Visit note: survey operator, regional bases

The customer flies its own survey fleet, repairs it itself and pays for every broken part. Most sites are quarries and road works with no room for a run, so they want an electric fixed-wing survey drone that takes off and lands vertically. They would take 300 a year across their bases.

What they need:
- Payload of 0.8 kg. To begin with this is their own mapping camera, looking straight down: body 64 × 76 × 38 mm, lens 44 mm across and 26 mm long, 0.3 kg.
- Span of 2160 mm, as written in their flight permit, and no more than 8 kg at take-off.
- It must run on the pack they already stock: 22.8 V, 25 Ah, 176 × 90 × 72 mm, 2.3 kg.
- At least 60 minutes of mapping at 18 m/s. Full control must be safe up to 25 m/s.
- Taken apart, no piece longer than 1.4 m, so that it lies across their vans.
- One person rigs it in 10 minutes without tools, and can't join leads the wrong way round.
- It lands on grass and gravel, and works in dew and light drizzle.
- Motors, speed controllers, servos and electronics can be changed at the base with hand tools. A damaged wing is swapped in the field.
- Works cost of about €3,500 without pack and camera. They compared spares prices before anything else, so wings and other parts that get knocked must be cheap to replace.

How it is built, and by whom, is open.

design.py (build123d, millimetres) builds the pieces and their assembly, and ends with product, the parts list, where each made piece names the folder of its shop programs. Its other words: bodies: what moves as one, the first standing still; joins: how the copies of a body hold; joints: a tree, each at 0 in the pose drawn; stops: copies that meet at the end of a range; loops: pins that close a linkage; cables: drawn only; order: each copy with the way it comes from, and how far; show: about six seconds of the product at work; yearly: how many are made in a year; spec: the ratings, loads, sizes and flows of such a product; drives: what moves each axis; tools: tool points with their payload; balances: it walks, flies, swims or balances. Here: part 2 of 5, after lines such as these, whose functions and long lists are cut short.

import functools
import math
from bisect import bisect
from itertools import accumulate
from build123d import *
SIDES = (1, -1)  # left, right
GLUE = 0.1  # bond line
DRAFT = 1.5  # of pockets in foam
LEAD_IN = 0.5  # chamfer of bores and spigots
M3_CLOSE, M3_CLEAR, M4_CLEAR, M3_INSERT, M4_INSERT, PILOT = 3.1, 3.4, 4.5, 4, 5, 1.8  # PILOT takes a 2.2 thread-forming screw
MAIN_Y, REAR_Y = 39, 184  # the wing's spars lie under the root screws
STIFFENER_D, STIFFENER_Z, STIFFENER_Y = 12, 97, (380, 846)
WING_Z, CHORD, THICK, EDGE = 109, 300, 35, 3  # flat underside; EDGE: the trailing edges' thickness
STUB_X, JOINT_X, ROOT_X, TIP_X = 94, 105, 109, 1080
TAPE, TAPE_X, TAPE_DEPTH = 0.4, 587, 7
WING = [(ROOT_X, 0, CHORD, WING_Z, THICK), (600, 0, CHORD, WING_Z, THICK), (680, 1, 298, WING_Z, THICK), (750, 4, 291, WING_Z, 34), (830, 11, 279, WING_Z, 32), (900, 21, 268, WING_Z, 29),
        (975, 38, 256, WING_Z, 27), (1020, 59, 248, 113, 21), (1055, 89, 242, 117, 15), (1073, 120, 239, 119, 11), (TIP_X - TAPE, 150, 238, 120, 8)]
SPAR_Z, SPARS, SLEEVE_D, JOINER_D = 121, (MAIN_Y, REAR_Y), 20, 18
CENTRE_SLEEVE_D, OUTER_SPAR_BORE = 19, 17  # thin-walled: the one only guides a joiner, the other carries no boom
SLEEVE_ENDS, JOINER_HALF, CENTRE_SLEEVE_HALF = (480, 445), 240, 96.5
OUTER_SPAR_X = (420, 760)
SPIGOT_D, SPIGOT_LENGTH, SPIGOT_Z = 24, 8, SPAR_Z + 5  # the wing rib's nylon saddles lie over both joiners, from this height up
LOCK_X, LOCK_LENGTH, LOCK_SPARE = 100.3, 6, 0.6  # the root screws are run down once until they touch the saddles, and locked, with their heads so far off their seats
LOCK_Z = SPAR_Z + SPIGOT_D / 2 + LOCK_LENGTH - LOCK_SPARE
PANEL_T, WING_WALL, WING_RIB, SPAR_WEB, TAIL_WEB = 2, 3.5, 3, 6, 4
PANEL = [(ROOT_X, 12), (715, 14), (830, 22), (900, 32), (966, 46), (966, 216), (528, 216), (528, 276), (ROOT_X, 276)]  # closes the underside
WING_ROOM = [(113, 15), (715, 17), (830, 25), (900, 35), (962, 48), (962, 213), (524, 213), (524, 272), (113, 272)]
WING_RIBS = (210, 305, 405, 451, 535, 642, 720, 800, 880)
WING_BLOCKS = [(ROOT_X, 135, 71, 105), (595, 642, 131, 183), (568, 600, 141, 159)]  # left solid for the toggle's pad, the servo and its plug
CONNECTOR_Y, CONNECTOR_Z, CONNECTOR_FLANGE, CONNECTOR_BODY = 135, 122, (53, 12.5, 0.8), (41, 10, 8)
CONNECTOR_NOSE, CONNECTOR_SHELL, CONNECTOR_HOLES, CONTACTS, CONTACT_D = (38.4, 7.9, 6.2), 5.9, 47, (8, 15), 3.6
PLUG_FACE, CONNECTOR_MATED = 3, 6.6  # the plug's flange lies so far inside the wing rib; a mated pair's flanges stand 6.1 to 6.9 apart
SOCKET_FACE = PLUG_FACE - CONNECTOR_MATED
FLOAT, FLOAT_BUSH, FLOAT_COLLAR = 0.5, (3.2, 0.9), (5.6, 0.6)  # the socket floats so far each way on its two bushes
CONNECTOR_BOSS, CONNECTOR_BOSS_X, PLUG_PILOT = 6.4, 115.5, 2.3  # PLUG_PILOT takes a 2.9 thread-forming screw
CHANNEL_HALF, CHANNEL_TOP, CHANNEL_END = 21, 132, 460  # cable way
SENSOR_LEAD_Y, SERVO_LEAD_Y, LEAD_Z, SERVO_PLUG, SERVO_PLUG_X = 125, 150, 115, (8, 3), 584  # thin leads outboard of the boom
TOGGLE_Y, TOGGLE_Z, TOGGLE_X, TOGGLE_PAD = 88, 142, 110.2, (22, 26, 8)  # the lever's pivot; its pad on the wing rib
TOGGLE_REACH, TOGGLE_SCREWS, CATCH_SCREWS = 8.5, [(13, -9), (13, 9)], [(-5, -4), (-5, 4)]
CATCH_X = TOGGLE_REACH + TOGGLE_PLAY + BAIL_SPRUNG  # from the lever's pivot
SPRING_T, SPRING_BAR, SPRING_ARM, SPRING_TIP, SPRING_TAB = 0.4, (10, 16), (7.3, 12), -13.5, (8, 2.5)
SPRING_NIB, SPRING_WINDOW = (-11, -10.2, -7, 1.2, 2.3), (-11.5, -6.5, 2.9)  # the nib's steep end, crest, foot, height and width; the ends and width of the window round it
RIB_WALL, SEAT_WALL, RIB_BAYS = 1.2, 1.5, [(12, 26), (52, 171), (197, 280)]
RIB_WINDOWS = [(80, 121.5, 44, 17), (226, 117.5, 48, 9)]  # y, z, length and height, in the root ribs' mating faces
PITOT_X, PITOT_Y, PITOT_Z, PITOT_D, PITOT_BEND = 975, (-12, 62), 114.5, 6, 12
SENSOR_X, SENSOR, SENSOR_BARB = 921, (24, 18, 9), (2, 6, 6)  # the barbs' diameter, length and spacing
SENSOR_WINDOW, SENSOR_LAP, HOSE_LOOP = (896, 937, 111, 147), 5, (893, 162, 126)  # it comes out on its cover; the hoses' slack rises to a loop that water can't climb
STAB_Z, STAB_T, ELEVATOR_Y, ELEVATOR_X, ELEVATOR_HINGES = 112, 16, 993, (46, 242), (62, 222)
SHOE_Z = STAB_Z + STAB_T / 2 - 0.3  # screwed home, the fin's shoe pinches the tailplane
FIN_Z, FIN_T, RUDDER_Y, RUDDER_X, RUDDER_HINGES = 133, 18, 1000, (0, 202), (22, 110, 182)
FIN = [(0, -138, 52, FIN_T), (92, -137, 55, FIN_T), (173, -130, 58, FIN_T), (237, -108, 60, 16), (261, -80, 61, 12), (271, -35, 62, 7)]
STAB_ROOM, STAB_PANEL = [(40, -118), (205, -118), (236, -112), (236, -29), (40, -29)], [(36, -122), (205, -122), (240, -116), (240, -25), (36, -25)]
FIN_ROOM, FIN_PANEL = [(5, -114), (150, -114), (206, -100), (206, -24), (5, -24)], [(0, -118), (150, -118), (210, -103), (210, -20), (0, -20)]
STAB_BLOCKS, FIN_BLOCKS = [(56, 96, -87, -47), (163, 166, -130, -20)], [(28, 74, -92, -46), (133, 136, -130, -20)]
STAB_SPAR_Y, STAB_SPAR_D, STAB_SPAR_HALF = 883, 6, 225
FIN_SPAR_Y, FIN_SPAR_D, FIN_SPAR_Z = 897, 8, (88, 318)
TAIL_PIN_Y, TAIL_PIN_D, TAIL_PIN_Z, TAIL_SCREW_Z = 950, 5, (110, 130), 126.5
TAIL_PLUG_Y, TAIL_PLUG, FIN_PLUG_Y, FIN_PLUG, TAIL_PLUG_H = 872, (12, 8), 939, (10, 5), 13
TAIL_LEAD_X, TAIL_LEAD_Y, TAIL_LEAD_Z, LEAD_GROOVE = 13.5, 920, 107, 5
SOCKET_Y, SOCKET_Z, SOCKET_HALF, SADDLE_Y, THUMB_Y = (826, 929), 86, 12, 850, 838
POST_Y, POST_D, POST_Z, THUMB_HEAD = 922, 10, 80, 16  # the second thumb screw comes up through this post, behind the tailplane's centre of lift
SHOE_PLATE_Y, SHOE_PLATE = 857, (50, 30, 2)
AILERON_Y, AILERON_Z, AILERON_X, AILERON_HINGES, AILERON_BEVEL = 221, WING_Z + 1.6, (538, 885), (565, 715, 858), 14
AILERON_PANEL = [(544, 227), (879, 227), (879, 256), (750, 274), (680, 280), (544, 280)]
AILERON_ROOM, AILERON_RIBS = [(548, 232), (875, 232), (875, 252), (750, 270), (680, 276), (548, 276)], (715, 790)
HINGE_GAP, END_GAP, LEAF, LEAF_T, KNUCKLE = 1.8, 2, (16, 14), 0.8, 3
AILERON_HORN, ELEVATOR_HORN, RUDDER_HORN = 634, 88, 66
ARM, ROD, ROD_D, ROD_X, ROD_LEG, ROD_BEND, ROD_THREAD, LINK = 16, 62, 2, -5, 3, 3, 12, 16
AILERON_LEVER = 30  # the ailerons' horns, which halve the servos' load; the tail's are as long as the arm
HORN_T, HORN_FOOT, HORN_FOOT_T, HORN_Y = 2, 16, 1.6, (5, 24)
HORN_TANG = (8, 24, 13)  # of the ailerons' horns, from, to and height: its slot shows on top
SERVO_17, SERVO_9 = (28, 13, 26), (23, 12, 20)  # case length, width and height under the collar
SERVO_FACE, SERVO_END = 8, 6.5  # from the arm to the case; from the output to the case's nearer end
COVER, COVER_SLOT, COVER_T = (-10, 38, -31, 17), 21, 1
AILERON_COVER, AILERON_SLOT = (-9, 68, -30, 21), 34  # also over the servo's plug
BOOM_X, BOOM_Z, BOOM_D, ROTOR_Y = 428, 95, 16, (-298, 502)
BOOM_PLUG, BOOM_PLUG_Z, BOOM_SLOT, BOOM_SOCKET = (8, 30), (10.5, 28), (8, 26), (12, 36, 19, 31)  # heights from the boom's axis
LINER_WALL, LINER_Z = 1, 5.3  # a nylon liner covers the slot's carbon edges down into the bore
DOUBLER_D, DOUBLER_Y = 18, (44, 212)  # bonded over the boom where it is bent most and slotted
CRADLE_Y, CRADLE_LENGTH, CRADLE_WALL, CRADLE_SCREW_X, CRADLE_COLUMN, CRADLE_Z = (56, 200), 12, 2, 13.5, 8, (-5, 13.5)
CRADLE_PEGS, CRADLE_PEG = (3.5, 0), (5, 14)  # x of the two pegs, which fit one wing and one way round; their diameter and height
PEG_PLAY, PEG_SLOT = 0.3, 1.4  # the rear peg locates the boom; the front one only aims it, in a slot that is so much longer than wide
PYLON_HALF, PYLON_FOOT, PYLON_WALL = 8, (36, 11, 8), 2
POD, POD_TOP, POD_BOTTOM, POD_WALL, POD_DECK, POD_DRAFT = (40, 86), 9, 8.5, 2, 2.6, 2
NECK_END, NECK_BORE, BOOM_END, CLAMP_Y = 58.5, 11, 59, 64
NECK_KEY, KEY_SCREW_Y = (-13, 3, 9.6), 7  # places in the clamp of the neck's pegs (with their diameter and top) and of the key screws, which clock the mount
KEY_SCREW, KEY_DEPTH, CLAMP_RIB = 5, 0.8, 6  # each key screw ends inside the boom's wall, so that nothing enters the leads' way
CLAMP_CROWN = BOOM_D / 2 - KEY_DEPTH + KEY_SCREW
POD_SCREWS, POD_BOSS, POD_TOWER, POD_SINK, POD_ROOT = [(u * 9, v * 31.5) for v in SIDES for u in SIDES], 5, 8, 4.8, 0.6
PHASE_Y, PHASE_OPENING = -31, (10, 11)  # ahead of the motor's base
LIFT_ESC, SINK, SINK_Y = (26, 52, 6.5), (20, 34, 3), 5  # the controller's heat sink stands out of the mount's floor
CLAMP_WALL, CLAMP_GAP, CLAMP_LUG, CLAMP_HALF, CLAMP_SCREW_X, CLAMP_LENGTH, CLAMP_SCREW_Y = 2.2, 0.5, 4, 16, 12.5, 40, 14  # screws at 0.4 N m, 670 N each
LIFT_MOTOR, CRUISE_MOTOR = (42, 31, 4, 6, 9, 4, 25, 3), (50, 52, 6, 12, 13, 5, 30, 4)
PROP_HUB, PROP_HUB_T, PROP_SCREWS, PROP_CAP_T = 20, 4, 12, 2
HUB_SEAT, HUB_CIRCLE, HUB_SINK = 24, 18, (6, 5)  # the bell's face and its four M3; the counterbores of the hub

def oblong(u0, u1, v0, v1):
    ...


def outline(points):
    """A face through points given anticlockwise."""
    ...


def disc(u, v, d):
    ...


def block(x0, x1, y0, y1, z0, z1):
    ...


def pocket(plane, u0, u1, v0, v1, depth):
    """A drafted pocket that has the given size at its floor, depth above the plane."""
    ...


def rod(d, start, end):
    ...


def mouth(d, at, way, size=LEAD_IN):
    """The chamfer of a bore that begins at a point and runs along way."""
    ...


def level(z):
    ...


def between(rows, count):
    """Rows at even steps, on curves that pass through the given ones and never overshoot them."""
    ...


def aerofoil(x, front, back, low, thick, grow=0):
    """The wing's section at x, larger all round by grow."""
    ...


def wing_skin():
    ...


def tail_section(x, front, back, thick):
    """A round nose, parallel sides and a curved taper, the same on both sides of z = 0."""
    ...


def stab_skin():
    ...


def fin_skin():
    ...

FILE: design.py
# ======== Wings ========

def servo_pocket(servo, skin_z, axis_y, horn_x, way, swing=0):
    """Opens toward -z in a flat skin; the case lies along way from the arm, between walls, and its ears and arm have a wider room."""
    (long, wide, high), under, back = servo, level(skin_z - 1), axis_y + SERVO_END
    seat = pocket(under, horn_x, horn_x + way * (SERVO_FACE + high + GLUE), back - long - GLUE, back + GLUE, wide + 1)
    return seat.fuse(pocket(under, horn_x - way * 4, horn_x + way * (SERVO_FACE + 5.5), back - long - 5, max(back + 5, axis_y + swing / 2), wide + 1)).clean()


def leaf_pocket(x, y, z, way):
    """Takes both leaves of a hinge whose pin lies at x, y, z, and opens along way."""
    return pocket(level(z + way * 12), x - LEAF[0] / 2 - GLUE, x + LEAF[0] / 2 + GLUE, y - LEAF[1] - GLUE, y + LEAF[1] + GLUE, -way * (12 + LEAF_T / 2))


def horn_pocket(x, y, z):
    return pocket(level(z - 12), x - HORN_FOOT / 2 - GLUE, x + HORN_FOOT / 2 + GLUE, y - 1, y + HORN_Y[1] + 0.3, 12 + LEAF_T / 2)


def spar_groove(y, d, x0, x1, depth=12):
    """Takes a tube that lies along x at z = 0, and opens toward -z."""
    r = d / 2 + GLUE
    return rod(2 * r, (x0, y, 0), (x1, y, 0)).fuse(block(x0, x1, y - r, y + r, -depth, 0)).clean()


def servo_offset(height, lever=ARM):
    """From a hinge line forward to its servo's output, which lies so much higher."""
    return math.sqrt(ROD ** 2 - (height + lever - ARM) ** 2)


def servo_turn(throw, height, lever):
    """The arm's angle for a throw of its surface."""
    aft, down = servo_offset(height, lever) + lever * math.sin(math.radians(throw)), height + lever * math.cos(math.radians(throw))
    reach = math.hypot(aft, down)
    return math.degrees(math.atan2(aft, down) - math.acos((ARM ** 2 + reach ** 2 - ROD ** 2) / (2 * ARM * reach)))


AILERON_SERVO_Z, ELEVATOR_SERVO_Z, RUDDER_SERVO_Z = WING_Z + SERVO_17[1] / 2 - AILERON_Z, (SERVO_9[1] - STAB_T) / 2, (SERVO_17[1] - FIN_T) / 2
AILERON_SERVO_Y = AILERON_Y - servo_offset(AILERON_SERVO_Z, AILERON_LEVER)


def wing_outside():
    with BuildPart() as wing:
        add(wing_skin())
        add(pocket(level(150), *AILERON_X, AILERON_Y - HINGE_GAP, CHORD + 10, WING_Z - 151), mode=Mode.SUBTRACT)
        long, wide, deep = TOGGLE_PAD
        add(pocket(level(150), ROOT_X - 2, ROOT_X + long + GLUE, TOGGLE_Y - wide / 2 - GLUE, TOGGLE_Y + wide / 2 + GLUE, TOGGLE_Z - deep - 150), mode=Mode.SUBTRACT)
    return wing.part


def bays(skin, low, high, room, solids):
    """One room under the skin of a surface whose flat side lies at z = low, less the ribs, webs and blocks that hang in it."""
    with BuildPart() as hollow:
        extrude(level(low - 1) * outline(room), high, taper=DRAFT)
        for solid in solids:
            add(pocket(level(low + high), *solid, -high - 2), mode=Mode.SUBTRACT)
        add(Pos(0, 0, -WING_WALL) * skin, mode=Mode.INTERSECT)
    return hollow.part


def rebate(panel, low, open_x=None):
    """The seat of a panel, which runs out at open_x."""
    return Solid.extrude(level(low - 1) * outline([(x - 2 * (x == open_x), y) for x, y in panel]), (0, 0, PANEL_T + 1))


def web(y, x0, x1, thick=SPAR_WEB):
    """Between a spar and the skin."""
    return x0, x1, y - thick / 2, y + thick / 2


@functools.cache
def wing_bays():
    ribs = [(x - WING_RIB / 2, x + WING_RIB / 2, 0, CHORD) for x in WING_RIBS]
    hinges = [(x - LEAF[0] / 2 - WING_RIB, x + LEAF[0] / 2 + WING_RIB, AILERON_Y - LEAF[1] - WING_RIB, CHORD) for x in AILERON_HINGES]
    return bays(wing_skin(), WING_Z, THICK, WING_ROOM, [*ribs, *hinges, web(MAIN_Y, ROOT_X, OUTER_SPAR_X[1]), web(REAR_Y, ROOT_X, SLEEVE_ENDS[1]), *WING_BLOCKS])


def hose_groove():
    y = PITOT_Y[1] + PITOT_BEND
    with BuildPart() as groove:
        with BuildSketch(level(WING_Z - 1)):
            with BuildLine():
                FilletPolyline((SENSOR_X + SENSOR[0], y), (PITOT_X, y), (PITOT_X, 20), radius=PITOT_BEND)
            trace(line_width=PITOT_D + 2 * GLUE)
        extrude(amount=PITOT_Z + PITOT_D / 2 - WING_Z + 1, dir=(0, 0, 1))
    return groove.part


def wing_cores(side):
    """All that is moulded into the underside."""
    under, half, groove = level(WING_Z - 1), CONNECTOR_FLANGE[0] / 2 + SEAT_WALL + 1, LEAD_Z + SERVO_PLUG[1] / 2 - WING_Z + 1
    cores = [wing_bays(), rebate(PANEL, WING_Z, ROOT_X),
             pocket(under, ROOT_X - 2, CHANNEL_END, CONNECTOR_Y - CHANNEL_HALF, CONNECTOR_Y + CHANNEL_HALF, CHANNEL_TOP - WING_Z + 1),
             pocket(under, ROOT_X - 2, CONNECTOR_BOSS_X + 1, CONNECTOR_Y - half, CONNECTOR_Y + half, CHANNEL_TOP - WING_Z),
             pocket(under, CHANNEL_END, SENSOR_X, SENSOR_LEAD_Y - 2, SENSOR_LEAD_Y + 2, groove),
             pocket(under, CHANNEL_END, AILERON_HORN - SERVO_FACE, SERVO_LEAD_Y - SERVO_PLUG[0] / 2 - 1, SERVO_LEAD_Y + SERVO_PLUG[0] / 2 + 1, groove + GLUE),
             servo_pocket(SERVO_17, WING_Z, AILERON_SERVO_Y, AILERON_HORN, -1, AILERON_SLOT), *(leaf_pocket(x, AILERON_Y, AILERON_Z, -1) for x in AILERON_HINGES)]
    seats = [(MAIN_Y, JOINER_D, SLEEVE_ENDS[0], OUTER_SPAR_X[1] + 1)]
    for y, end in zip(SPARS, SLEEVE_ENDS):
        seats += [(y, SLEEVE_D, ROOT_X - 2, end + 1), (y, SLEEVE_D + 2 * PYLON_WALL, BOOM_X - PYLON_HALF - GLUE, BOOM_X + PYLON_HALF + GLUE)]
    cores += [level(SPAR_Z) * spar_groove(*seat, SPAR_Z - WING_Z + 1) for seat in seats]
    return cores + [hose_groove()] * (side > 0)


def wing(side):
    with BuildPart() as panel:
        add(wing_outside())
        for core in wing_cores(side):
            add(core, mode=Mode.SUBTRACT)
        if side < 0:
            mirror(about=Plane.YZ, mode=Mode.REPLACE)
    return panel.part


def make_left_wing():
    return wing(1)


def make_right_wing():
    return wing(-1)


def make_wing_panel():
    """Turned over, it closes the right wing."""
    (wide, long, _), back, case_end = PYLON_FOOT, AILERON_SERVO_Y + SERVO_END, AILERON_HORN - SERVO_FACE - SERVO_17[2]
    with BuildPart() as panel:
        with BuildSketch():
            add(outline(PANEL))
            with Locations(*[(BOOM_X, y) for y in CRADLE_Y]):
                Rectangle(wide + 1, long + 1, mode=Mode.SUBTRACT)
            for y, station_y in zip(SPARS, CRADLE_Y):  # the pylon's rings
                add(oblong(BOOM_X - PYLON_HALF - 0.5, BOOM_X + PYLON_HALF + 0.5, y - SLEEVE_D / 2 + PYLON_WALL, station_y), mode=Mode.SUBTRACT)
            add(oblong(*SENSOR_WINDOW), mode=Mode.SUBTRACT)
            with Locations((BOOM_X, CONNECTOR_Y)):
                Rectangle(BOOM_PLUG[0] + 3, BOOM_PLUG[1] + 3, mode=Mode.SUBTRACT)
            add(oblong(case_end - 1, AILERON_HORN + 4, back - SERVO_17[0] - 5, AILERON_SERVO_Y + AILERON_SLOT / 2), mode=Mode.SUBTRACT)
            add(oblong(WING_BLOCKS[-1][0] + 3, case_end, SERVO_LEAD_Y - SERVO_PLUG[0] / 2 - 1.5, SERVO_LEAD_Y + SERVO_PLUG[0] / 2 + 1.5), mode=Mode.SUBTRACT)
            add([oblong(x - LEAF[0] / 2 - 1, x + LEAF[0] / 2 + 1, AILERON_Y - LEAF[1] - 1, AILERON_Y) for x in AILERON_HINGES], mode=Mode.SUBTRACT)
        extrude(amount=PANEL_T)
    return panel.part


def aileron_outside():
    with BuildPart() as flap:
        add(wing_skin())
        top = AILERON_Y + HINGE_GAP + (150 - WING_Z + 1) * math.tan(math.radians(AILERON_BEVEL))
        foot, head = oblong(AILERON_X[0] + END_GAP, AILERON_X[1] - END_GAP, AILERON_Y + HINGE_GAP, CHORD + 10), oblong(AILERON_X[0] + END_GAP + 1, AILERON_X[1] - END_GAP - 1, top, CHORD + 10)
        loft([level(WING_Z - 1) * foot, level(150) * head], ruled=True, mode=Mode.INTERSECT)
    return flap.part


def aileron_seats(grow):
    """Round the hinges' leaves and the horn's foot."""
    seats = [*((x, LEAF[0], LEAF[1]) for x in AILERON_HINGES), (AILERON_HORN, HORN_FOOT, HORN_Y[1])]
    return [(x - wide / 2 - grow, x + wide / 2 + grow, AILERON_Y, AILERON_Y + long + grow) for x, wide, long in seats]


def aileron_cores():
    front, back, _ = HORN_TANG
    slot = pocket(level(WING_Z - 1), AILERON_HORN - HORN_T / 2 - GLUE, AILERON_HORN + HORN_T / 2 + GLUE, AILERON_Y + front - GLUE, AILERON_Y + back + GLUE, 22)
    ribs = [(x - WING_RIB / 2, x + WING_RIB / 2, AILERON_Y, CHORD) for x in AILERON_RIBS]
    return [bays(wing_skin(), WING_Z, THICK, AILERON_ROOM, [*ribs, *aileron_seats(WING_RIB + 0.5)]), rebate(AILERON_PANEL, WING_Z),
            horn_pocket(AILERON_HORN, AILERON_Y, AILERON_Z), slot, *(leaf_pocket(x, AILERON_Y, AILERON_Z, -1) for x in AILERON_HINGES)]


def aileron(side):
    with BuildPart() as flap:
        add(aileron_outside())
        for core in aileron_cores():
            add(core, mode=Mode.SUBTRACT)
        if side < 0:
            mirror(about=Plane.YZ, mode=Mode.REPLACE)
    return flap.part


def make_left_aileron():
    return aileron(1)


def make_right_aileron():
    return aileron(-1)


def make_aileron_panel():
    """Turned over, it closes the right aileron."""
    with BuildPart() as panel:
        with BuildSketch():
            add(outline(AILERON_PANEL))
            add([oblong(*seat) for seat in aileron_seats(1)], mode=Mode.SUBTRACT)
        extrude(amount=PANEL_T)
    return panel.part


@functools.cache
def edge_tape(side):
    """Wrapped round the leading edge and the tip."""
    rows = between(WING, 44)
    sweeps = [min(math.hypot(1, (b[1] - a[1]) / (b[0] - a[0])), 4) for a, b in zip([rows[0], *rows], [*rows[1:], rows[-1]])]
    inner = [(x - TAPE_DEPTH * math.sqrt(1 - 1 / s ** 2), front + TAPE_DEPTH / s) for (x, front, *_), s in zip(rows, sweeps) if x > TAPE_X + 15]
    inner = [(TAPE_X, TAPE_DEPTH), *inner, (TIP_X - TAPE_DEPTH, WING[-1][2] - 2)]
    with BuildPart() as tape:
        add(Solid.make_loft([aerofoil(x + TAPE * (x - ROOT_X) / (TIP_X - ROOT_X), *rest, grow=TAPE) for x, *rest in rows]))
        with BuildSketch(level(WING_Z - 5)):
            with BuildLine():
                Spline(inner[:-1])
                Polyline(inner[-2], inner[-1], (TIP_X + 5, inner[-1][1]), (TIP_X + 5, -10), (TAPE_X, -10), inner[0])
            make_face()
        extrude(amount=THICK, dir=(0, 0, 1), mode=Mode.INTERSECT)
        add(wing_skin(), mode=Mode.SUBTRACT)
        if side > 0:
            add(hose_groove(), mode=Mode.SUBTRACT)
        else:
            mirror(about=Plane.YZ, mode=Mode.REPLACE)
    return tape.part


def make_left_edge_tape():
    return edge_tape(1)


def make_right_edge_tape():
    return edge_tape(-1)


def round_connector(size, grow):
    """The outline of a root connector's flange or body, in y and z."""
    wide, high = size[0] / 2 + grow, size[1] / 2 + grow
    return oblong(CONNECTOR_Y - wide, CONNECTOR_Y + wide, CONNECTOR_Z - high, CONNECTOR_Z + high)


def connector_holes(d):
    return [disc(CONNECTOR_Y + s * CONNECTOR_HOLES / 2, CONNECTOR_Z, d) for s in SIDES]


def saddle(y, grow=0):
    """The outline of a wing rib's saddle over a joiner, in y and z."""
    return (disc(y, SPAR_Z, SPIGOT_D + 2 * grow) & oblong(y - SPIGOT_D, y + SPIGOT_D, SPIGOT_Z - grow, 150)).face()


def rib_windows():
    with BuildSketch(Plane.YZ) as windows:
        for y, z, long, high in RIB_WINDOWS:
            with Locations((y, z)):
                SlotOverall(long, high)
    return windows.sketch


def spring_plan(tip, side=1, grow=0):
    """The flat of a wing's spring: a bar under the latch's base, and an arm toward the fuselage."""
    (front, back), (low, high) = SPRING_BAR, SPRING_ARM
    corners = [(tip, low - grow), (front - grow, low - grow), (front - grow, -high - grow), (back + grow, -high - grow), (back + grow, high + grow), (tip, high + grow)]
    return outline([(x, side * y) for x, y in corners][::side])


def fuselage_rib(side):
    section, seat, play = Face(aerofoil(STUB_X, *WING[0][1:])), JOINT_X + SOCKET_FACE - CONNECTOR_FLANGE[2], FLOAT + GLUE
    hollow = Solid.extrude(Pos(0, 0, -RIB_WALL) * section, (JOINT_X - STUB_X - RIB_WALL, 0, 0)).cut(block(STUB_X - 1, JOINT_X, TOGGLE_Y - 8, TOGGLE_Y + 8, TOGGLE_Z - 9, 150), block(STUB_X - 1, JOINT_X, TOGGLE_Y, TOGGLE_Y + side * 14, TOGGLE_Z - 4, 150))
    with BuildPart() as rib:
        extrude(section, JOINT_X - STUB_X, dir=(1, 0, 0))
        for bay in RIB_BAYS:
            add(hollow & block(STUB_X - 1, JOINT_X, *bay, WING_Z + RIB_WALL, 150), mode=Mode.SUBTRACT)
        extrude(rib_windows(), ROOT_X, dir=(1, 0, 0), mode=Mode.SUBTRACT)
        for y in SPARS:
            extrude(Plane.YZ * disc(y, SPAR_Z, JOINER_D + 0.3), JOINT_X, mode=Mode.SUBTRACT)
            extrude(Plane.YZ * disc(y, SPAR_Z, CENTRE_SLEEVE_D + 2 * GLUE), CENTRE_SLEEVE_HALF + GLUE, mode=Mode.SUBTRACT)
            extrude(Plane.YZ.offset(CENTRE_SLEEVE_HALF + GLUE) * saddle(y, 0.2), SPIGOT_LENGTH + 1, dir=(1, 0, 0), mode=Mode.SUBTRACT)
            add([mouth(JOINER_D + 0.3, (JOINT_X, y, SPAR_Z), (-1, 0, 0), 0.8), mouth(CENTRE_SLEEVE_D + 2 * GLUE, (STUB_X, y, SPAR_Z), (1, 0, 0))], mode=Mode.SUBTRACT)
            extrude(level(LOCK_Z) * disc(LOCK_X, y, 9), -4)
            extrude(level(LOCK_Z) * disc(LOCK_X, y, 7.8), 10, mode=Mode.SUBTRACT)
            extrude(level(LOCK_Z) * disc(LOCK_X, y, M4_INSERT), -LOCK_LENGTH - 2, mode=Mode.SUBTRACT)
        extrude(level(TOGGLE_Z) * oblong(STUB_X, JOINT_X, TOGGLE_Y - 8, TOGGLE_Y + 8), 5, mode=Mode.SUBTRACT)
        # way for the wing's spring, and the nib that it snaps over; the springs are alike, so the right one's arm lies ahead of its latch
        near, far = TOGGLE_Y + side * (SPRING_ARM[0] - 0.2), TOGGLE_Y + side * (SPRING_ARM[1] + 0.2)
        extrude(level(TOGGLE_Z - 2 * SPRING_T) * oblong(STUB_X, JOINT_X, near, far), 7, mode=Mode.SUBTRACT)
        steep, crest, foot, tall, wide = SPRING_NIB
        nib = outline([(TOGGLE_X + x, TOGGLE_Z + z) for x, z in ((steep, -2), (foot, -2), (foot, -2 * SPRING_T), (crest, tall), (steep, tall))])
        extrude(Plane.XZ.offset(-(near + far) / 2) * nib, wide / 2, both=True)
        for x, y in CATCH_SCREWS:
            extrude(level(TOGGLE_Z) * disc(TOGGLE_X - CATCH_X + x, TOGGLE_Y + y, PILOT), -8, mode=Mode.SUBTRACT)
        # the socket's flange lies in a recess, whose floor takes the push of the plug
        extrude(Plane.YZ.offset(JOINT_X) * round_connector(CONNECTOR_FLANGE, play + SEAT_WALL), seat - SEAT_WALL - JOINT_X)
        extrude([Plane.YZ.offset(seat) * boss for boss in connector_holes(CONNECTOR_BOSS)], STUB_X - seat)
        extrude(Plane.YZ.offset(seat) * round_connector(CONNECTOR_FLANGE, play), JOINT_X - seat, mode=Mode.SUBTRACT)
        extrude([Plane.YZ * face for face in (round_connector(CONNECTOR_BODY, FLOAT), *connector_holes(PILOT))], JOINT_X, mode=Mode.SUBTRACT)
        if side < 0:
            mirror(about=Plane.YZ, mode=Mode.REPLACE)
    return rib.part


def make_left_fuselage_rib():
    return fuselage_rib(1)


def make_right_fuselage_rib():
    return fuselage_rib(-1)


def wing_rib(side):
    (long, wide, deep), section, seat = TOGGLE_PAD, Face(aerofoil(JOINT_X, *WING[0][1:])), JOINT_X + PLUG_FACE + CONNECTOR_FLANGE[2]
    hollow = Solid.extrude(Pos(RIB_WALL, 0, -RIB_WALL) * section, (ROOT_X - JOINT_X, 0, 0))
    with BuildPart() as rib:
        extrude(section, ROOT_X - JOINT_X, dir=(1, 0, 0))
        for bay in RIB_BAYS:
            add(hollow & block(JOINT_X, ROOT_X + 1, *bay, WING_Z + RIB_WALL, 150), mode=Mode.SUBTRACT)
        extrude(rib_windows(), ROOT_X, dir=(1, 0, 0), mode=Mode.SUBTRACT)
        extrude(level(TOGGLE_Z) * oblong(JOINT_X, ROOT_X + long, TOGGLE_Y - wide / 2, TOGGLE_Y + wide / 2), -deep)
        extrude(level(TOGGLE_Z - deep) * oblong(ROOT_X, ROOT_X + long - 2, TOGGLE_Y - 5, TOGGLE_Y + 5), deep - 2, mode=Mode.SUBTRACT)
        extrude(level(TOGGLE_Z) * oblong(JOINT_X, ROOT_X, TOGGLE_Y - 8, TOGGLE_Y + 8), 5, mode=Mode.SUBTRACT)
        extrude(Pos(TOGGLE_X, TOGGLE_Y, TOGGLE_Z - SPRING_T) * spring_plan(JOINT_X - TOGGLE_X, side, 0.2), 7, mode=Mode.SUBTRACT)  # the spring lies flush under the latch
        for x, y in TOGGLE_SCREWS:
            extrude(level(TOGGLE_Z) * disc(TOGGLE_X + x, TOGGLE_Y + y, PILOT), -deep, mode=Mode.SUBTRACT)
        for y in SPARS:
            extrude(Plane.YZ * disc(y, SPAR_Z, SLEEVE_D + 2 * GLUE), ROOT_X, mode=Mode.SUBTRACT)
            add(mouth(SLEEVE_D + 2 * GLUE, (ROOT_X, y, SPAR_Z), (-1, 0, 0)), mode=Mode.SUBTRACT)
            extrude(Plane.YZ.offset(JOINT_X) * saddle(y), SPIGOT_LENGTH, dir=(-1, 0, 0))
            chamfer(rib.faces(Select.LAST).sort_by(Axis.X)[0].edges(), 0.8)
            extrude(Plane.YZ * disc(y, SPAR_Z, JOINER_D + 0.3), JOINT_X, mode=Mode.SUBTRACT)
            add(mouth(JOINER_D + 0.3, (JOINT_X - SPIGOT_LENGTH, y, SPAR_Z), (1, 0, 0), 0.8), mode=Mode.SUBTRACT)
        # the plug's flange is screwed to the floor of a recess
        extrude(Plane.YZ.offset(JOINT_X) * round_connector(CONNECTOR_FLANGE, 0.3 + SEAT_WALL), seat + SEAT_WALL - JOINT_X)
        extrude([Plane.YZ.offset(seat) * boss for boss in connector_holes(CONNECTOR_BOSS)], CONNECTOR_BOSS_X - seat)
        extrude(Plane.YZ.offset(seat) * round_connector(CONNECTOR_FLANGE, 0.3), JOINT_X - seat, mode=Mode.SUBTRACT)
        extrude([Plane.YZ * face for face in (round_connector(CONNECTOR_BODY, GLUE), *connector_holes(PLUG_PILOT))], CONNECTOR_BOSS_X, mode=Mode.SUBTRACT)
        if side < 0:
            mirror(about=Plane.YZ, mode=Mode.REPLACE)
    return rib.part


def make_left_wing_rib():
    return wing_rib(1)


def make_right_wing_rib():
    return wing_rib(-1)


# ======== Tail: tailplane and fin lie flat, with their hinge line on the x axis and their linkage toward -z ========

def surface_blank(skin, x0, x1):
    """An elevator or rudder: the skin behind the hinge line, bevelled on both sides."""
    with BuildPart() as surface:
        add(skin)
        nose = outline([(HINGE_GAP, 0), (HINGE_GAP + 2, -12), (80, -12), (80, 12), (HINGE_GAP + 2, 12)])
        extrude(Plane.YZ.offset(x0) * nose, x1 - x0, mode=Mode.INTERSECT)
    return surface.part


def tailplane_outside():
    with BuildPart() as plane:
        add(stab_skin())
        for s in SIDES:
            add(block(s * ELEVATOR_X[0], s * ELEVATOR_X[1], -HINGE_GAP, 60, -12, 12), mode=Mode.SUBTRACT)
            add([leaf_pocket(s * x, 0, 0, 1) for x in ELEVATOR_HINGES], mode=Mode.SUBTRACT)
    return plane.part


def tailplane_cores():
    """The leads lie in grooves of the underside, and pass under the spar."""
    under, deep, half = level(-12), TAIL_LEAD_Z + 1.5 - STAB_Z + 12, LEAD_GROOVE / 2
    plug_y, lead_y, fin_y = (y - ELEVATOR_Y for y in (TAIL_PLUG_Y, TAIL_LEAD_Y, FIN_PLUG_Y))
    grooves = [(0, TAIL_LEAD_X + half, plug_y - half, plug_y + half), (TAIL_LEAD_X - half, TAIL_LEAD_X + half, plug_y, lead_y + half), (TAIL_LEAD_X, ELEVATOR_HORN - 10, lead_y - half, lead_y + half)]
    to_fin = [(TAIL_LEAD_X - half, TAIL_LEAD_X + half, lead_y, fin_y + half), (0, TAIL_LEAD_X, fin_y - half + 0.5, fin_y + half - 0.5)]
    left = [bays(stab_skin(), -STAB_T / 2, STAB_T, STAB_ROOM, [*STAB_BLOCKS, web(STAB_SPAR_Y - ELEVATOR_Y, 0, STAB_SPAR_HALF, TAIL_WEB)]), rebate(STAB_PANEL, -STAB_T / 2)]
    return [*left, *(core.mirror(Plane.YZ) for core in left), spar_groove(STAB_SPAR_Y - ELEVATOR_Y, STAB_SPAR_D, -STAB_SPAR_HALF - 1, STAB_SPAR_HALF + 1),
            *(servo_pocket(SERVO_9, -STAB_T / 2, -servo_offset(ELEVATOR_SERVO_Z), s * ELEVATOR_HORN, -s) for s in SIDES),
            *(pocket(under, s * x0, s * x1, y0, y1, deep) for s in SIDES for x0, x1, y0, y1 in grooves + to_fin * (s > 0)),
            *(block(-wide / 2 - GLUE, wide / 2 + GLUE, y - long / 2 - GLUE, y + long / 2 + GLUE, -12, 12) for y, (wide, long) in ((plug_y, TAIL_PLUG), (fin_y, FIN_PLUG))),
            *(rod(d + 2 * GLUE, (0, y - ELEVATOR_Y, -12), (0, y - ELEVATOR_Y, 12)) for y, d in ((FIN_SPAR_Y, FIN_SPAR_D), (POST_Y, POST_D + 0.4), (TAIL_PIN_Y, TAIL_PIN_D)))]


def make_tailplane():
    with BuildPart() as plane:
        add(tailplane_outside())
        for core in tailplane_cores():
            add(core, mode=Mode.SUBTRACT)
    return plane.part


def elevator_outside():
    with BuildPart() as flap:
        add(surface_blank(stab_skin(), ELEVATOR_X[0] + END_GAP, ELEVATOR_X[1] - END_GAP))
        add([leaf_pocket(x, 0, 0, 1) for x in ELEVATOR_HINGES], mode=Mode.SUBTRACT)
    return flap.part


def elevator_cores():
    return [horn_pocket(ELEVATOR_HORN, 0, 0)]


def elevator(side):
    with BuildPart() as flap:
        add(elevator_outside())
        add(elevator_cores(), mode=Mode.SUBTRACT)
        if side < 0:
            mirror(about=Plane.YZ, mode=Mode.REPLACE)
    return flap.part


def make_left_elevator():
    return elevator(1)


def make_right_elevator():
    return elevator(-1)


def fin_outside():
    with BuildPart() as fin:
        add(fin_skin())
        add(block(RUDDER_X[0] - 1, RUDDER_X[1], -HINGE_GAP, 80, -12, 12), mode=Mode.SUBTRACT)
    return fin.part


def fin_cores():
    plug_y = FIN_PLUG_Y - RUDDER_Y
    return [bays(fin_skin(), -FIN_T / 2, FIN_T, FIN_ROOM, [*FIN_BLOCKS, web(FIN_SPAR_Y - RUDDER_Y, 0, FIN_SPAR_Z[1] - FIN_Z, TAIL_WEB)]), rebate(FIN_PANEL, -FIN_T / 2, 0),
            spar_groove(FIN_SPAR_Y - RUDDER_Y, FIN_SPAR_D, -1, FIN_SPAR_Z[1] - FIN_Z + 1), servo_pocket(SERVO_17, -FIN_T / 2, -servo_offset(RUDDER_SERVO_Z), RUDDER_HORN, -1),
            pocket(level(-12), -1, RUDDER_HORN - 10, plug_y - 2, plug_y + 2, 14), *(leaf_pocket(x, 0, 0, -1) for x in RUDDER_HINGES)]


def make_fin():
    with BuildPart() as fin:
        add(fin_outside())
        for core in fin_cores():
            add(core, mode=Mode.SUBTRACT)
    return fin.part


def rudder_outside():
    return surface_blank(fin_skin(), RUDDER_X[0] + END_GAP, RUDDER_X[1] - END_GAP)


def rudder_cores():
    return [horn_pocket(RUDDER_HORN, 0, 0), *(leaf_pocket(x, 0, 0, -1) for x in RUDDER_HINGES)]


def make_rudder():
    with BuildPart() as flap:
        add(rudder_outside())
        add(rudder_cores(), mode=Mode.SUBTRACT)
    return flap.part


def tail_panel(corners, servo, horn_x, height):
    """Closes the room and the spar's groove; the servo passes through it."""
    back = SERVO_END - servo_offset(height)
    with BuildPart() as panel:
        with BuildSketch():
            add(outline(corners))
            add(oblong(horn_x - SERVO_FACE - servo[2] - 1, horn_x + 4, back - servo[0] - 5, back + 5), mode=Mode.SUBTRACT)
        extrude(amount=PANEL_T)
    return panel.part


def make_tailplane_panel():
    """Turned over, it closes the right half."""
    return tail_panel(STAB_PANEL, SERVO_9, ELEVATOR_HORN, ELEVATOR_SERVO_Z)


def make_fin_panel():
    return tail_panel(FIN_PANEL, SERVO_17, RUDDER_HORN, RUDDER_SERVO_Z)


FIN_PLACE = Plane((0, RUDDER_Y, FIN_Z), x_dir=(0, 0, 1), z_dir=(-1, 0, 0)).location
STAB_PLACE = Pos(0, ELEVATOR_Y, STAB_Z)
TONGUE_T, TAIL_SCREW_X = 5, -TAIL_PIN_D / 2 - 6

def make_fin_shoe():
    """The fin's root rib; one thumb screw goes through its tongue, the other into its underside."""
    (wide, long, thick), sole = SHOE_PLATE, level(SHOE_Z)
    with BuildPart() as shoe:
        extrude(FIN_PLACE * Face(tail_section(*FIN[0])), FIN_Z - SHOE_Z, dir=(0, 0, -1))
        extrude(sole * oblong(-12, 12, RUDDER_Y + 32, RUDDER_Y + 60), 20, mode=Mode.SUBTRACT)
        with BuildSketch(sole):
            with Locations((0, SOCKET_Y[0] + 30)):
                SlotOverall(60, 2 * SOCKET_HALF, rotation=90)
        extrude(amount=TONGUE_T)
        with BuildSketch(sole):
            with Locations((0, SHOE_PLATE_Y)):
                RectangleRounded(wide, long, 10)
        extrude(amount=thick)
        with BuildSketch(sole):
            for y, length, width in ((881, 18, FIN_T - 6), (909.5, 13, FIN_T - 6), (978, 40, FIN_T - 8), (1014, 26, FIN_T - 12)):  # hollows
                with Locations((0, y)):
                    SlotOverall(length, width, rotation=90)
        extrude(amount=FIN_Z - SHOE_Z - 2, mode=Mode.SUBTRACT)
        for y, d in ((THUMB_Y, M4_CLEAR), (FIN_SPAR_Y, FIN_SPAR_D + 2 * GLUE)):
            extrude(sole * disc(0, y, d), FIN_Z - SHOE_Z, mode=Mode.SUBTRACT)
        with BuildSketch(sole):
            with Locations((0, FIN_PLUG_Y)):
                Rectangle(FIN_PLUG[0] + 2 * GLUE, FIN_PLUG[1] + 2 * GLUE)
        extrude(amount=FIN_Z - SHOE_Z, mode=Mode.SUBTRACT)
        extrude(sole * disc(0, POST_Y, M4_INSERT), 8, mode=Mode.SUBTRACT)
        extrude(sole * disc(0, TAIL_PIN_Y, TAIL_PIN_D + 0.3), TAIL_PIN_Z[1] - SHOE_Z, mode=Mode.SUBTRACT)
        extrude(Plane.YZ * disc(TAIL_PIN_Y, TAIL_SCREW_Z, M4_INSERT), -FIN_T, mode=Mode.SUBTRACT)
        extrude(Plane.YZ.offset(TAIL_SCREW_X + LOCK_SPARE) * disc(TAIL_PIN_Y, TAIL_SCREW_Z, 8), -2, mode=Mode.SUBTRACT)
        add([mouth(TAIL_PIN_D + 0.3, (0, TAIL_PIN_Y, SHOE_Z), (0, 0, 1)), mouth(FIN_SPAR_D + 2 * GLUE, (0, FIN_SPAR_Y, FIN_Z), (0, 0, -1))], mode=Mode.SUBTRACT)
    return shoe.part


def make_tail_socket():
    """Joins the stiffener, the fin's spar and both thumb screws."""
    seat, half, floor = STAB_Z - STAB_T / 2, SOCKET_HALF - SEAT_WALL, SOCKET_Z + SEAT_WALL
    with BuildPart() as socket:
        extrude(level(SOCKET_Z) * oblong(-SOCKET_HALF, SOCKET_HALF, *SOCKET_Y), seat - SOCKET_Z)
        extrude(level(seat) * oblong(-SOCKET_HALF, SOCKET_HALF, SOCKET_Y[0], SADDLE_Y), SHOE_Z - seat)
        for y0, y1 in ((SADDLE_Y, FIN_SPAR_Y - FIN_SPAR_D), (FIN_SPAR_Y + FIN_SPAR_D, POST_Y - POST_D / 2 - 1)):
            extrude(level(floor) * oblong(-half, half, y0, y1), seat - floor, mode=Mode.SUBTRACT)
        for s in SIDES:
            extrude(level(SHOE_Z) * oblong(s * (M4_INSERT / 2 + 2.5), s * half, SOCKET_Y[0] + SEAT_WALL, SADDLE_Y - SEAT_WALL), seat - SHOE_Z, mode=Mode.SUBTRACT)
        extrude(level(POST_Z) * disc(0, POST_Y, POST_D), SHOE_Z - POST_Z)
        chamfer(socket.edges(Select.LAST).filter_by(GeomType.CIRCLE).sort_by(Axis.Z)[-1], LEAD_IN)
        extrude(level(POST_Z) * disc(0, POST_Y, M4_CLEAR), SHOE_Z - POST_Z, mode=Mode.SUBTRACT)
        extrude(level(seat) * disc(0, FIN_SPAR_Y, FIN_SPAR_D + 0.3), SOCKET_Z - seat, mode=Mode.SUBTRACT)
        add(rod(STIFFENER_D + 2 * GLUE, (0, SOCKET_Y[0], STIFFENER_Z), (0, STIFFENER_Y[1], STIFFENER_Z)), mode=Mode.SUBTRACT)
        add(rod(STIFFENER_D - 2, (0, SOCKET_Y[0], STIFFENER_Z), (0, SADDLE_Y + 4, STIFFENER_Z)), mode=Mode.SUBTRACT)
        extrude(level(SHOE_Z) * disc(0, THUMB_Y, M4_INSERT), -11, mode=Mode.SUBTRACT)
        add([mouth(FIN_SPAR_D + 0.3, (0, FIN_SPAR_Y, seat), (0, 0, -1), 0.8), mouth(STIFFENER_D + 2 * GLUE, (0, SOCKET_Y[0], STIFFENER_Z), (0, 1, 0))], mode=Mode.SUBTRACT)
    return socket.part


# ======== Linkages: the hinge line or the servo's output is the x axis ========

def horn(lever, tang=None):
    top, low = LEAF_T / 2, LEAF_T / 2 - HORN_FOOT_T
    with BuildPart() as part:
        extrude(level(low) * oblong(-HORN_FOOT / 2, HORN_FOOT / 2, *HORN_Y), top - low)
        with BuildSketch(Plane.YZ):
            Polygon((-3, -lever + 1.5), (2.5, -lever - 2.2), (HORN_Y[1] - 2, low + 0.5), (HORN_Y[0] + 1, low + 0.5), align=None)
            with Locations((0, -lever)):
                Circle(3.4)
                Circle(1.05, mode=Mode.SUBTRACT)
            if tang:
                add(oblong(*tang[:2], low, tang[2]))
        extrude(amount=HORN_T / 2, both=True)
    return part.part


def make_pushrod():
    """An L-bend for the servo's arm, and M2 for the ball link."""
    with BuildPart() as wire:
        with BuildLine():
            path = FilletPolyline((ROD_LEG, 0), (ROD_X, 0), (ROD_X, ROD - LINK / 2), radius=ROD_BEND)
        sweep(Plane.YZ.offset(ROD_LEG) * disc(0, 0, ROD_D), path)
    return wire.part


def cover_plate(edges, slot):
    with BuildPart() as cover:
        with BuildSketch() as sketch:
            add(oblong(*edges))
            fillet(sketch.vertices(), 4)
            SlotOverall(slot, 5, rotation=90, mode=Mode.SUBTRACT)
        extrude(amount=COVER_T)
    return cover.part


def make_servo_cover():
    return cover_plate(COVER, COVER_SLOT)


def make_aileron_cover():
    return cover_plate(AILERON_COVER, AILERON_SLOT)


def make_sensor_cover():
    """The left one carries the airspeed sensor; the wings share one panel, so the right one is blank."""
    x0, x1, y0, y1 = SENSOR_WINDOW
    with BuildPart() as cover:
        with BuildSketch():
            RectangleRounded(x1 - x0 + 2 * SENSOR_LAP, y1 - y0 + 2 * SENSOR_LAP, 4)
            with Locations((0, (y1 - y0) / 2 - 3)):
                Circle(1.5, mode=Mode.SUBTRACT)  # drain
        extrude(amount=COVER_T)
    return cover.part


def servo_case(long, wide, high):
    with BuildPart() as case:
        extrude(Plane.YZ.offset(SERVO_FACE) * oblong(SERVO_END - long, SERVO_END, -wide / 2, wide / 2), high)
        fillet(case.edges().filter_by(Axis.X), 1)
        extrude(Plane.YZ.offset(SERVO_FACE + 3) * oblong(SERVO_END - long - 4.5, SERVO_END + 4.5, -wide / 2, wide / 2), 2)  # ears
        extrude(Plane.YZ.offset(SERVO_FACE) * disc(0, 0, wide - 1), -4)
        extrude(Plane.YZ.offset(SERVO_FACE) * disc(-wide / 2 - 1, 0, 5.6), -3.5)
        extrude(Plane.YZ * disc(0, 0, 4.9), SERVO_FACE + 4, mode=Mode.SUBTRACT)
        for y in (SERVO_END - long - 2.3, SERVO_END + 2.3):
            extrude(Plane.YZ * disc(y, 0, 2), SERVO_FACE + high, mode=Mode.SUBTRACT)
    return case.part


def make_large_servo_case():
    return servo_case(*SERVO_17)


def make_small_servo_case():
    return servo_case(*SERVO_9)


def make_servo_arm():
    with BuildPart() as arm:
        with BuildSketch(Plane.YZ):
            Polygon((-2.6, -ARM), (2.6, -ARM), (3.4, 0), (-3.4, 0), align=None)
            with Locations((0, -ARM)):
                Circle(2.8)
                Circle(ROD_D / 2 + 0.05, mode=Mode.SUBTRACT)
        extrude(amount=HORN_T / 2, both=True)
        extrude(Plane.YZ.offset(-HORN_T / 2) * disc(0, 0, 7), 4.8)
        extrude(Plane.YZ * disc(0, 0, 4.8), SERVO_FACE + 3.9)
        extrude(Plane.YZ * disc(0, 0, 3.6), -2)  # its screw
    return arm.part


def make_ball_link():
    with BuildPart() as link:
        extrude(Plane.YZ * disc(0, 0, 8), 1.4, both=True)
        add(rod(4.2, (0, -3.2, 0), (0, -LINK, 0)))
        Sphere(2.55, mode=Mode.SUBTRACT)
        add(rod(ROD_D, (0, -LINK / 2 + 2, 0), (0, -LINK, 0)), mode=Mode.SUBTRACT)
    return link.part


BALL_FACE = 2.1


def make_link_ball():
    with BuildPart() as ball:
        Sphere(2.5)
        add(block(-BALL_FACE, 5, -5, 5, -5, 5), mode=Mode.INTERSECT)
        extrude(Plane.YZ * disc(0, 0, 3.4), -ROD_X - HORN_T / 2)
        extrude(Plane.YZ * disc(0, 0, 2.05), 5, both=True, mode=Mode.SUBTRACT)
    return ball.part


def make_rod_keeper():
    """Three spring claws bite on the rod."""
    with BuildPart() as keeper:
        with BuildSketch(Plane.YZ):
            Circle(3)
            Circle(ROD_D / 2 - 0.04, mode=Mode.SUBTRACT)
            with PolarLocations(1.4, 3):
                SlotOverall(2, 0.5, mode=Mode.SUBTRACT)
        extrude(amount=0.2)
    return keeper.part


def make_hinge_leaf():
    """The fixed leaf, with the outer knuckles and the pin."""
    wide, long = LEAF
    with BuildPart() as leaf:
        extrude(oblong(-wide / 2, wide / 2, -long, 0), LEAF_T / 2, both=True)
        extrude(Plane.YZ * disc(0, 0, KNUCKLE), wide / 2, both=True)
        extrude(oblong(-wide / 4 - 0.1, wide / 4 + 0.1, -HINGE_GAP, HINGE_GAP), KNUCKLE, both=True, mode=Mode.SUBTRACT)
        extrude(Plane.YZ * disc(0, 0, 1.2), wide / 2, both=True)
    return leaf.part


def make_hinge_flap():
    wide, long = LEAF
    with BuildPart() as flap:
        extrude(oblong(-wide / 2, wide / 2, HINGE_GAP, long), LEAF_T / 2, both=True)
        extrude(oblong(-wide / 4, wide / 4, 0, long), LEAF_T / 2, both=True)
        extrude(Plane.YZ * disc(0, 0, KNUCKLE), wide / 4, both=True)
        extrude(Plane.YZ * disc(0, 0, 1.3), wide, both=True, mode=Mode.SUBTRACT)
    return flap.part


# ======== Booms and motor mounts: the boom lies along y ========

def clamp_section():
    with BuildSketch() as section:
        Circle(BOOM_D / 2 + CLAMP_WALL)
        Rectangle(2 * CLAMP_HALF, 2 * (CLAMP_GAP + CLAMP_LUG))
        Rectangle(CLAMP_RIB, 2 * CLAMP_CROWN)
        add(oblong(-CLAMP_HALF, CLAMP_HALF, CLAMP_GAP, CLAMP_CROWN), mode=Mode.INTERSECT)
        Circle(BOOM_D / 2, mode=Mode.SUBTRACT)
        fillet(section.vertices().filter_by_position(Axis.Y, CLAMP_GAP + 1, CLAMP_CROWN + 0.1), 0.5)
    return section.face()


def clamp_half(screw_hole):
    with BuildPart() as half:
        extrude(Plane.XZ * clamp_section(), CLAMP_LENGTH / 2, both=True)
        with GridLocations(2 * CLAMP_SCREW_X, 2 * CLAMP_SCREW_Y, 2, 2):
            Hole(screw_hole / 2)
        with Locations((0, NECK_KEY[0])):
            Hole(M3_CLOSE / 2)
        with Locations((0, KEY_SCREW_Y)):
            Hole(1.5)  # M3
    return half.part


def make_mount_clamp():
    return clamp_half(M3_CLEAR)


def make_tapped_clamp():
    return clamp_half(3)  # M3


def plug_outline(grow=0):
    """Of the boom's plug: round at the front and square at the back, so that it mates one way only."""
    wide, long = BOOM_PLUG
    half, front = wide / 2 + grow, CONNECTOR_Y - (long - wide) / 2
    return disc(0, front, 2 * half).fuse(oblong(-half, half, front, CONNECTOR_Y + long / 2 + grow)).clean().face()


def boom_slot(inset=0):
    """The way for the plug's leads."""
    with BuildSketch() as slot:
        with Locations((0, CONNECTOR_Y)):
            SlotOverall(BOOM_SLOT[1] - 2 * inset, BOOM_SLOT[0] - 2 * inset, rotation=90)
    return slot.face()


def make_slot_liner():
    """Its flange rests on the doubler, and the plug on its flange; it keys cradle, doubler and boom together."""
    with BuildPart() as liner:
        extrude(level(DOUBLER_D / 2) * plug_outline(), BOOM_PLUG_Z[0] - DOUBLER_D / 2, dir=(0, 0, 1))
        extrude(level(LINER_Z) * boom_slot(GLUE), DOUBLER_D / 2 - LINER_Z, dir=(0, 0, 1))
        extrude(boom_slot(GLUE + LINER_WALL), BOOM_PLUG_Z[0], dir=(0, 0, 1), mode=Mode.SUBTRACT)
        fillet(liner.edges().group_by(Axis.Z)[0], 0.4)
    return liner.part


def cradle(side):
    """Bonded on the boom in a jig that holds the cross holes upright; it carries the plug and four captive thumb screws."""
    (low, top), outer, (peg_d, peg_h) = CRADLE_Z, DOUBLER_D + 2 * CRADLE_WALL, CRADLE_PEG
    with BuildPart() as part:
        extrude(level(DOUBLER_D / 2 - 2) * oblong(-5, 5, *CRADLE_Y), 4)  # spine
        extrude(level(DOUBLER_D / 2 - 3) * plug_outline(CRADLE_WALL), top - DOUBLER_D / 2 + 3)
        for y, peg_x in zip(CRADLE_Y, CRADLE_PEGS):
            add(rod(outer, (0, y - CRADLE_LENGTH / 2, 0), (0, y + CRADLE_LENGTH / 2, 0)))
            with BuildSketch(level(low)):
                with Locations((0, y)):
                    SlotCenterToCenter(2 * CRADLE_SCREW_X, CRADLE_COLUMN)
            extrude(amount=top - low)
            extrude(level(top) * disc(peg_x, y, peg_d), peg_h)
            chamfer(part.edges(Select.LAST).sort_by(Axis.Z)[-1], 1)
            for s in SIDES:  # the keeper's seat runs right through, so that the waisted screw floats 0.5 each way to find its thread
                extrude(level(low) * disc(s * CRADLE_SCREW_X, y, M3_INSERT), top - low, mode=Mode.SUBTRACT)
        add(rod(DOUBLER_D + 2 * GLUE, (0, DOUBLER_Y[0], 0), (0, DOUBLER_Y[1], 0)), mode=Mode.SUBTRACT)
        add([mouth(DOUBLER_D + 2 * GLUE, (0, y - CRADLE_LENGTH / 2, 0), (0, 1, 0)) for y in CRADLE_Y], mode=Mode.SUBTRACT)
        extrude(plug_outline(GLUE), top, dir=(0, 0, 1), mode=Mode.SUBTRACT)
        if side < 0:
            mirror(about=Plane.YZ, mode=Mode.REPLACE)
    return part.part


def make_left_cradle():
    return cradle(1)


def make_right_cradle():
    return cradle(-1)


def pylon(side):
    """Bonded round both of a wing's sleeves, which its web ties together; the socket slides in from inboard, between its floor and its roof."""
    (wide, long, high), (socket_w, socket_l, floor, roof), (peg_d, peg_h) = PYLON_FOOT, BOOM_SOCKET, CRADLE_PEG
    foot, sole, spar_z = CRADLE_Z[1], WING_Z + PANEL_T - BOOM_Z, SPAR_Z - BOOM_Z
    with BuildPart() as part:
        with BuildSketch(Plane.YZ):
            add(oblong(*CRADLE_Y, sole, sole + PYLON_WALL))
            add(oblong(CONNECTOR_Y - socket_l / 2 - PYLON_WALL, CONNECTOR_Y + socket_l / 2 + PYLON_WALL, sole, roof + PYLON_WALL))
            for y, station_y in zip(SPARS, CRADLE_Y):
                add([disc(y, spar_z, SLEEVE_D + 2 * PYLON_WALL), oblong(y, station_y + long / 2, sole, spar_z + 3)])
        extrude(amount=PYLON_HALF, both=True)
        extrude(Plane.YZ.offset(PYLON_HALF) * oblong(*SPARS, sole, roof + PYLON_WALL), -PYLON_WALL)  # web
        for y, station_y, peg_x, slot in zip(SPARS, CRADLE_Y, CRADLE_PEGS, (PEG_SLOT, 0)):
            extrude(Plane.YZ * disc(y, spar_z, SLEEVE_D + 2 * GLUE), PYLON_HALF, both=True, mode=Mode.SUBTRACT)
            with BuildSketch(level(foot)):
                with Locations((0, station_y)):
                    RectangleRounded(wide, long, 3)
            extrude(amount=high)
            for s in SIDES:
                extrude(level(foot) * disc(s * CRADLE_SCREW_X, station_y, M3_INSERT), high, mode=Mode.SUBTRACT)
            with BuildSketch(level(foot)):
                with Locations((peg_x, station_y)):
                    SlotCenterToCenter(slot, peg_d + PEG_PLAY, rotation=90)
            extrude(amount=peg_h + 3, mode=Mode.SUBTRACT)
            chamfer(part.edges(Select.LAST).group_by(Axis.Z)[0], 1)
            add(mouth(SLEEVE_D + 2 * GLUE, (-PYLON_HALF, y, spar_z), (1, 0, 0)), mode=Mode.SUBTRACT)
        add(block(-PYLON_HALF, socket_w / 2 + GLUE, CONNECTOR_Y - socket_l / 2 - GLUE, CONNECTOR_Y + socket_l / 2 + GLUE, floor, roof + GLUE), mode=Mode.SUBTRACT)
        extrude(level(sole) * plug_outline(1), floor - sole, dir=(0, 0, 1), mode=Mode.SUBTRACT)
        if side < 0:
            mirror(about=Plane.YZ, mode=Mode.REPLACE)
    return part.part


def make_left_pylon():
    return pylon(1)


def make_right_pylon():
    return pylon(-1)


def pod_body(way, height, corner, wall=0):
    """Half of a motor mount above (1) or below (-1) the boom's axis, or with a wall the room in it."""
    with BuildPart() as body:
        with BuildSketch():
            SlotOverall(POD[1] - 2 * wall, POD[0] - 2 * wall, rotation=90)
        extrude(amount=way * height, taper=POD_DRAFT)
        fillet(body.edges().group_by(Axis.Z)[-1 if way > 0 else 0], corner)
    return body.part


def pod_outside(way):
    with BuildPart() as half:
        add(pod_body(way, POD_TOP, 3) if way > 0 else pod_body(way, POD_BOTTOM, 6))
        end = outline([(POD[1] / 2 - 8, 0), (NECK_END, 0), (NECK_END - 0.3, way * BOOM_D), (POD[1] / 2 - 8, way * BOOM_D)])
        add(rod(BOOM_D, (0, 0, 0), (0, NECK_END, 0)) & Solid.extrude(Plane.YZ.offset(-BOOM_D) * end, (2 * BOOM_D, 0, 0)))
        fillet(half.edges(Select.NEW).filter_by(lambda edge: abs(edge.center().Z) > 0.1), POD_WALL)  # the neck's root
        extrude(level(way * (BOOM_D / 2 - 1)) * disc(0, CLAMP_Y + NECK_KEY[0], NECK_KEY[1]), way * (NECK_KEY[2] - BOOM_D / 2 + 1), taper=1)
    return half.part


def pod_room(way):
    room = pod_body(1, POD_TOP - POD_DECK, 1, POD_WALL) if way > 0 else pod_body(-1, POD_BOTTOM - POD_WALL, 4, POD_WALL)
    return room.fuse(rod(NECK_BORE, (0, POD[1] / 2 - 8, 0), (0, NECK_END + 2, 0)))


def make_mount_top():
    with BuildPart() as top:
        add(pod_outside(1))
        add(pod_room(1), mode=Mode.SUBTRACT)
        for x, y in POD_SCREWS:
            extrude(level(POD_TOP - POD_DECK) * disc(x, y, POD_BOSS + 0.2), POD_DECK - POD_TOP - 0.8, taper=0.7)  # its end centres the lower half
            fillet(top.edges(Select.LAST).group_by(Axis.Z)[-1], POD_ROOT)
            extrude(level(-0.8) * disc(x, y, PILOT), 7, mode=Mode.SUBTRACT)
        with BuildSketch():
            Circle(4.5)
            with PolarLocations(LIFT_MOTOR[6] / 2, 4, 45):
                Circle(M3_CLEAR / 2)
            with Locations((0, PHASE_Y)):
                RectangleRounded(*PHASE_OPENING, 2)
            with Locations((0, -22.5), (0, 22.5)):
                SlotOverall(16, 2)  # the rotor's wash enters here
        extrude(amount=POD_TOP, mode=Mode.SUBTRACT)
    return top.part


POD_SEAT = -2.6  # of the screws in the lower half


def pod_sinks():
    return [Solid.make_cone(POD_SINK / 2, POD_SINK / 2 + 0.2, POD_BOTTOM + POD_SEAT, Plane((x, y, POD_SEAT), z_dir=(0, 0, -1))) for x, y in POD_SCREWS]


def make_mount_bottom():
    with BuildPart() as bottom:
        add(pod_outside(-1))
        add(pod_room(-1), mode=Mode.SUBTRACT)
        for x, y in POD_SCREWS:
            extrude(disc(x, y, POD_TOWER), -POD_BOTTOM + 1.5, taper=-1)
            fillet(bottom.edges(Select.NEW).filter_by_position(Axis.Z, -POD_BOTTOM, POD_SEAT), POD_ROOT)
            extrude(disc(x, y, POD_BOSS + 0.2), -0.8, mode=Mode.SUBTRACT)
            extrude(disc(x, y, 2.4), POD_SEAT, mode=Mode.SUBTRACT)
        add(pod_sinks(), mode=Mode.SUBTRACT)
        with BuildSketch(level(-POD_BOTTOM)):
            with Locations((0, SINK_Y)):
                RectangleRounded(SINK[0] + 1, SINK[1] + 1, 1)
            with GridLocations(0, 2 * POD_SCREWS[0][1], 1, 2):
                SlotOverall(9, 5, rotation=90)  # air and water leave here, clear of the controller
        extrude(amount=POD_WALL + 0.5, mode=Mode.SUBTRACT)
    return bottom.part


def slotted_tube(d, bore, ends, cross_holes=()):
    with BuildPart() as stock:
        add(rod(d, (0, ends[0], 0), (0, ends[1], 0)))
        add(rod(bore, (0, ends[0], 0), (0, ends[1], 0)), mode=Mode.SUBTRACT)
        extrude(boom_slot(), d, dir=(0, 0, 1), mode=Mode.SUBTRACT)
        for y in cross_holes:
            extrude(disc(0, y, M3_CLOSE), d, both=True, mode=Mode.SUBTRACT)
    return stock.part


def make_boom():
    ends, keys = ([y + s * inset for y, s in zip(ROTOR_Y, SIDES)] for inset in (BOOM_END, CLAMP_Y + KEY_SCREW_Y))
    return slotted_tube(BOOM_D, BOOM_D - 2, ends, keys)


def make_boom_doubler():
    return slotted_tube(DOUBLER_D, BOOM_D + GLUE, DOUBLER_Y)


def make_boom_plug():
    with BuildPart() as plug:
        extrude(level(BOOM_PLUG_Z[0]) * plug_outline(), BOOM_PLUG_Z[1] - BOOM_PLUG_Z[0], dir=(0, 0, 1))
        chamfer(plug.edges().group_by(Axis.Z)[-1], 1)
    return plug.part


def make_boom_socket():
    wide, long, floor, roof = BOOM_SOCKET
    with BuildPart() as socket:
        add(block(-wide / 2, wide / 2, CONNECTOR_Y - long / 2, CONNECTOR_Y + long / 2, floor, roof))
        extrude(level(floor) * plug_outline(0.2), BOOM_PLUG_Z[1] + 0.5 - floor, dir=(0, 0, 1), mode=Mode.SUBTRACT)
        chamfer(socket.edges(Select.LAST).group_by(Axis.Z)[0], 0.8)
    return socket.part


def make_lift_controller():
    """Its heat sink points down."""
    wide, long, high = SINK
    with BuildPart() as unit:
        add(case(*LIFT_ESC))
        with BuildSketch():
            with Locations((0, SINK_Y)):
                with GridLocations((wide - 1.4) / 6, 0, 7, 1):
                    Rectangle(1.4, long)
        extrude(amount=-high)
    return unit.part


# ======== Motors and propellers: the shaft is the z axis ========

BASE_T, CONE_H, BELL_THREAD = 4.5, 6, 5.5
PROP_HOLES, HUB_HOLES = [(s * PROP_SCREWS / 2, 0) for s in SIDES], [(u * HUB_CIRCLE / 8 ** 0.5, v * HUB_CIRCLE / 8 ** 0.5) for u in SIDES for v in SIDES]


def bearing_heights(motor):
    return 2, motor[1] - CONE_H - 1 - motor[5]


def motor_base(motor):
    can, high, _, _, bearing, wide, circle, thread = motor
    with BuildPart() as base:
        extrude(disc(0, 0, can - 2), BASE_T)
        extrude(disc(0, 0, bearing + 4), high - CONE_H - 1)
        Hole(bearing / 2 - 1)
        extrude(disc(0, 0, bearing), bearing_heights(motor)[0] + wide, mode=Mode.SUBTRACT)
        extrude(level(bearing_heights(motor)[1]) * disc(0, 0, bearing), wide, mode=Mode.SUBTRACT)
        with PolarLocations(circle / 2, 4, 45):
            Hole(thread / 2)
    return base.part


def motor_windings(motor):
    can, high, _, _, bearing, *_ = motor
    low, stack, gap = BASE_T + 3, high - CONE_H - BASE_T - 5, can / 2 - 3.4
    with BuildPart() as stator:
        with BuildSketch(level(low)):
            Circle(bearing / 2 + 4)
            with PolarLocations(0, 12):
                Polygon((bearing / 2 + 3, -1), (gap - 1.6, -1), (gap - 1.6, -0.22 * gap), (gap - 0.5, -0.22 * gap), (gap, 0), (gap - 0.5, 0.22 * gap), (gap - 1.6, 0.22 * gap), (gap - 1.6, 1), (bearing / 2 + 3, 1), align=None)
            Circle(bearing / 2 + 2, mode=Mode.SUBTRACT)
        extrude(amount=stack)
        with BuildSketch(Plane.YZ.offset(bearing / 2 + 5)) as coil:
            with Locations((0, low + stack / 2)):
                SlotOverall(stack + 4, 0.48 * (bearing / 2 + 5), rotation=90)
        turn = extrude(coil.sketch, gap - bearing / 2 - 7, mode=Mode.PRIVATE)
        with PolarLocations(0, 12):
            add(turn)
    return stator.part
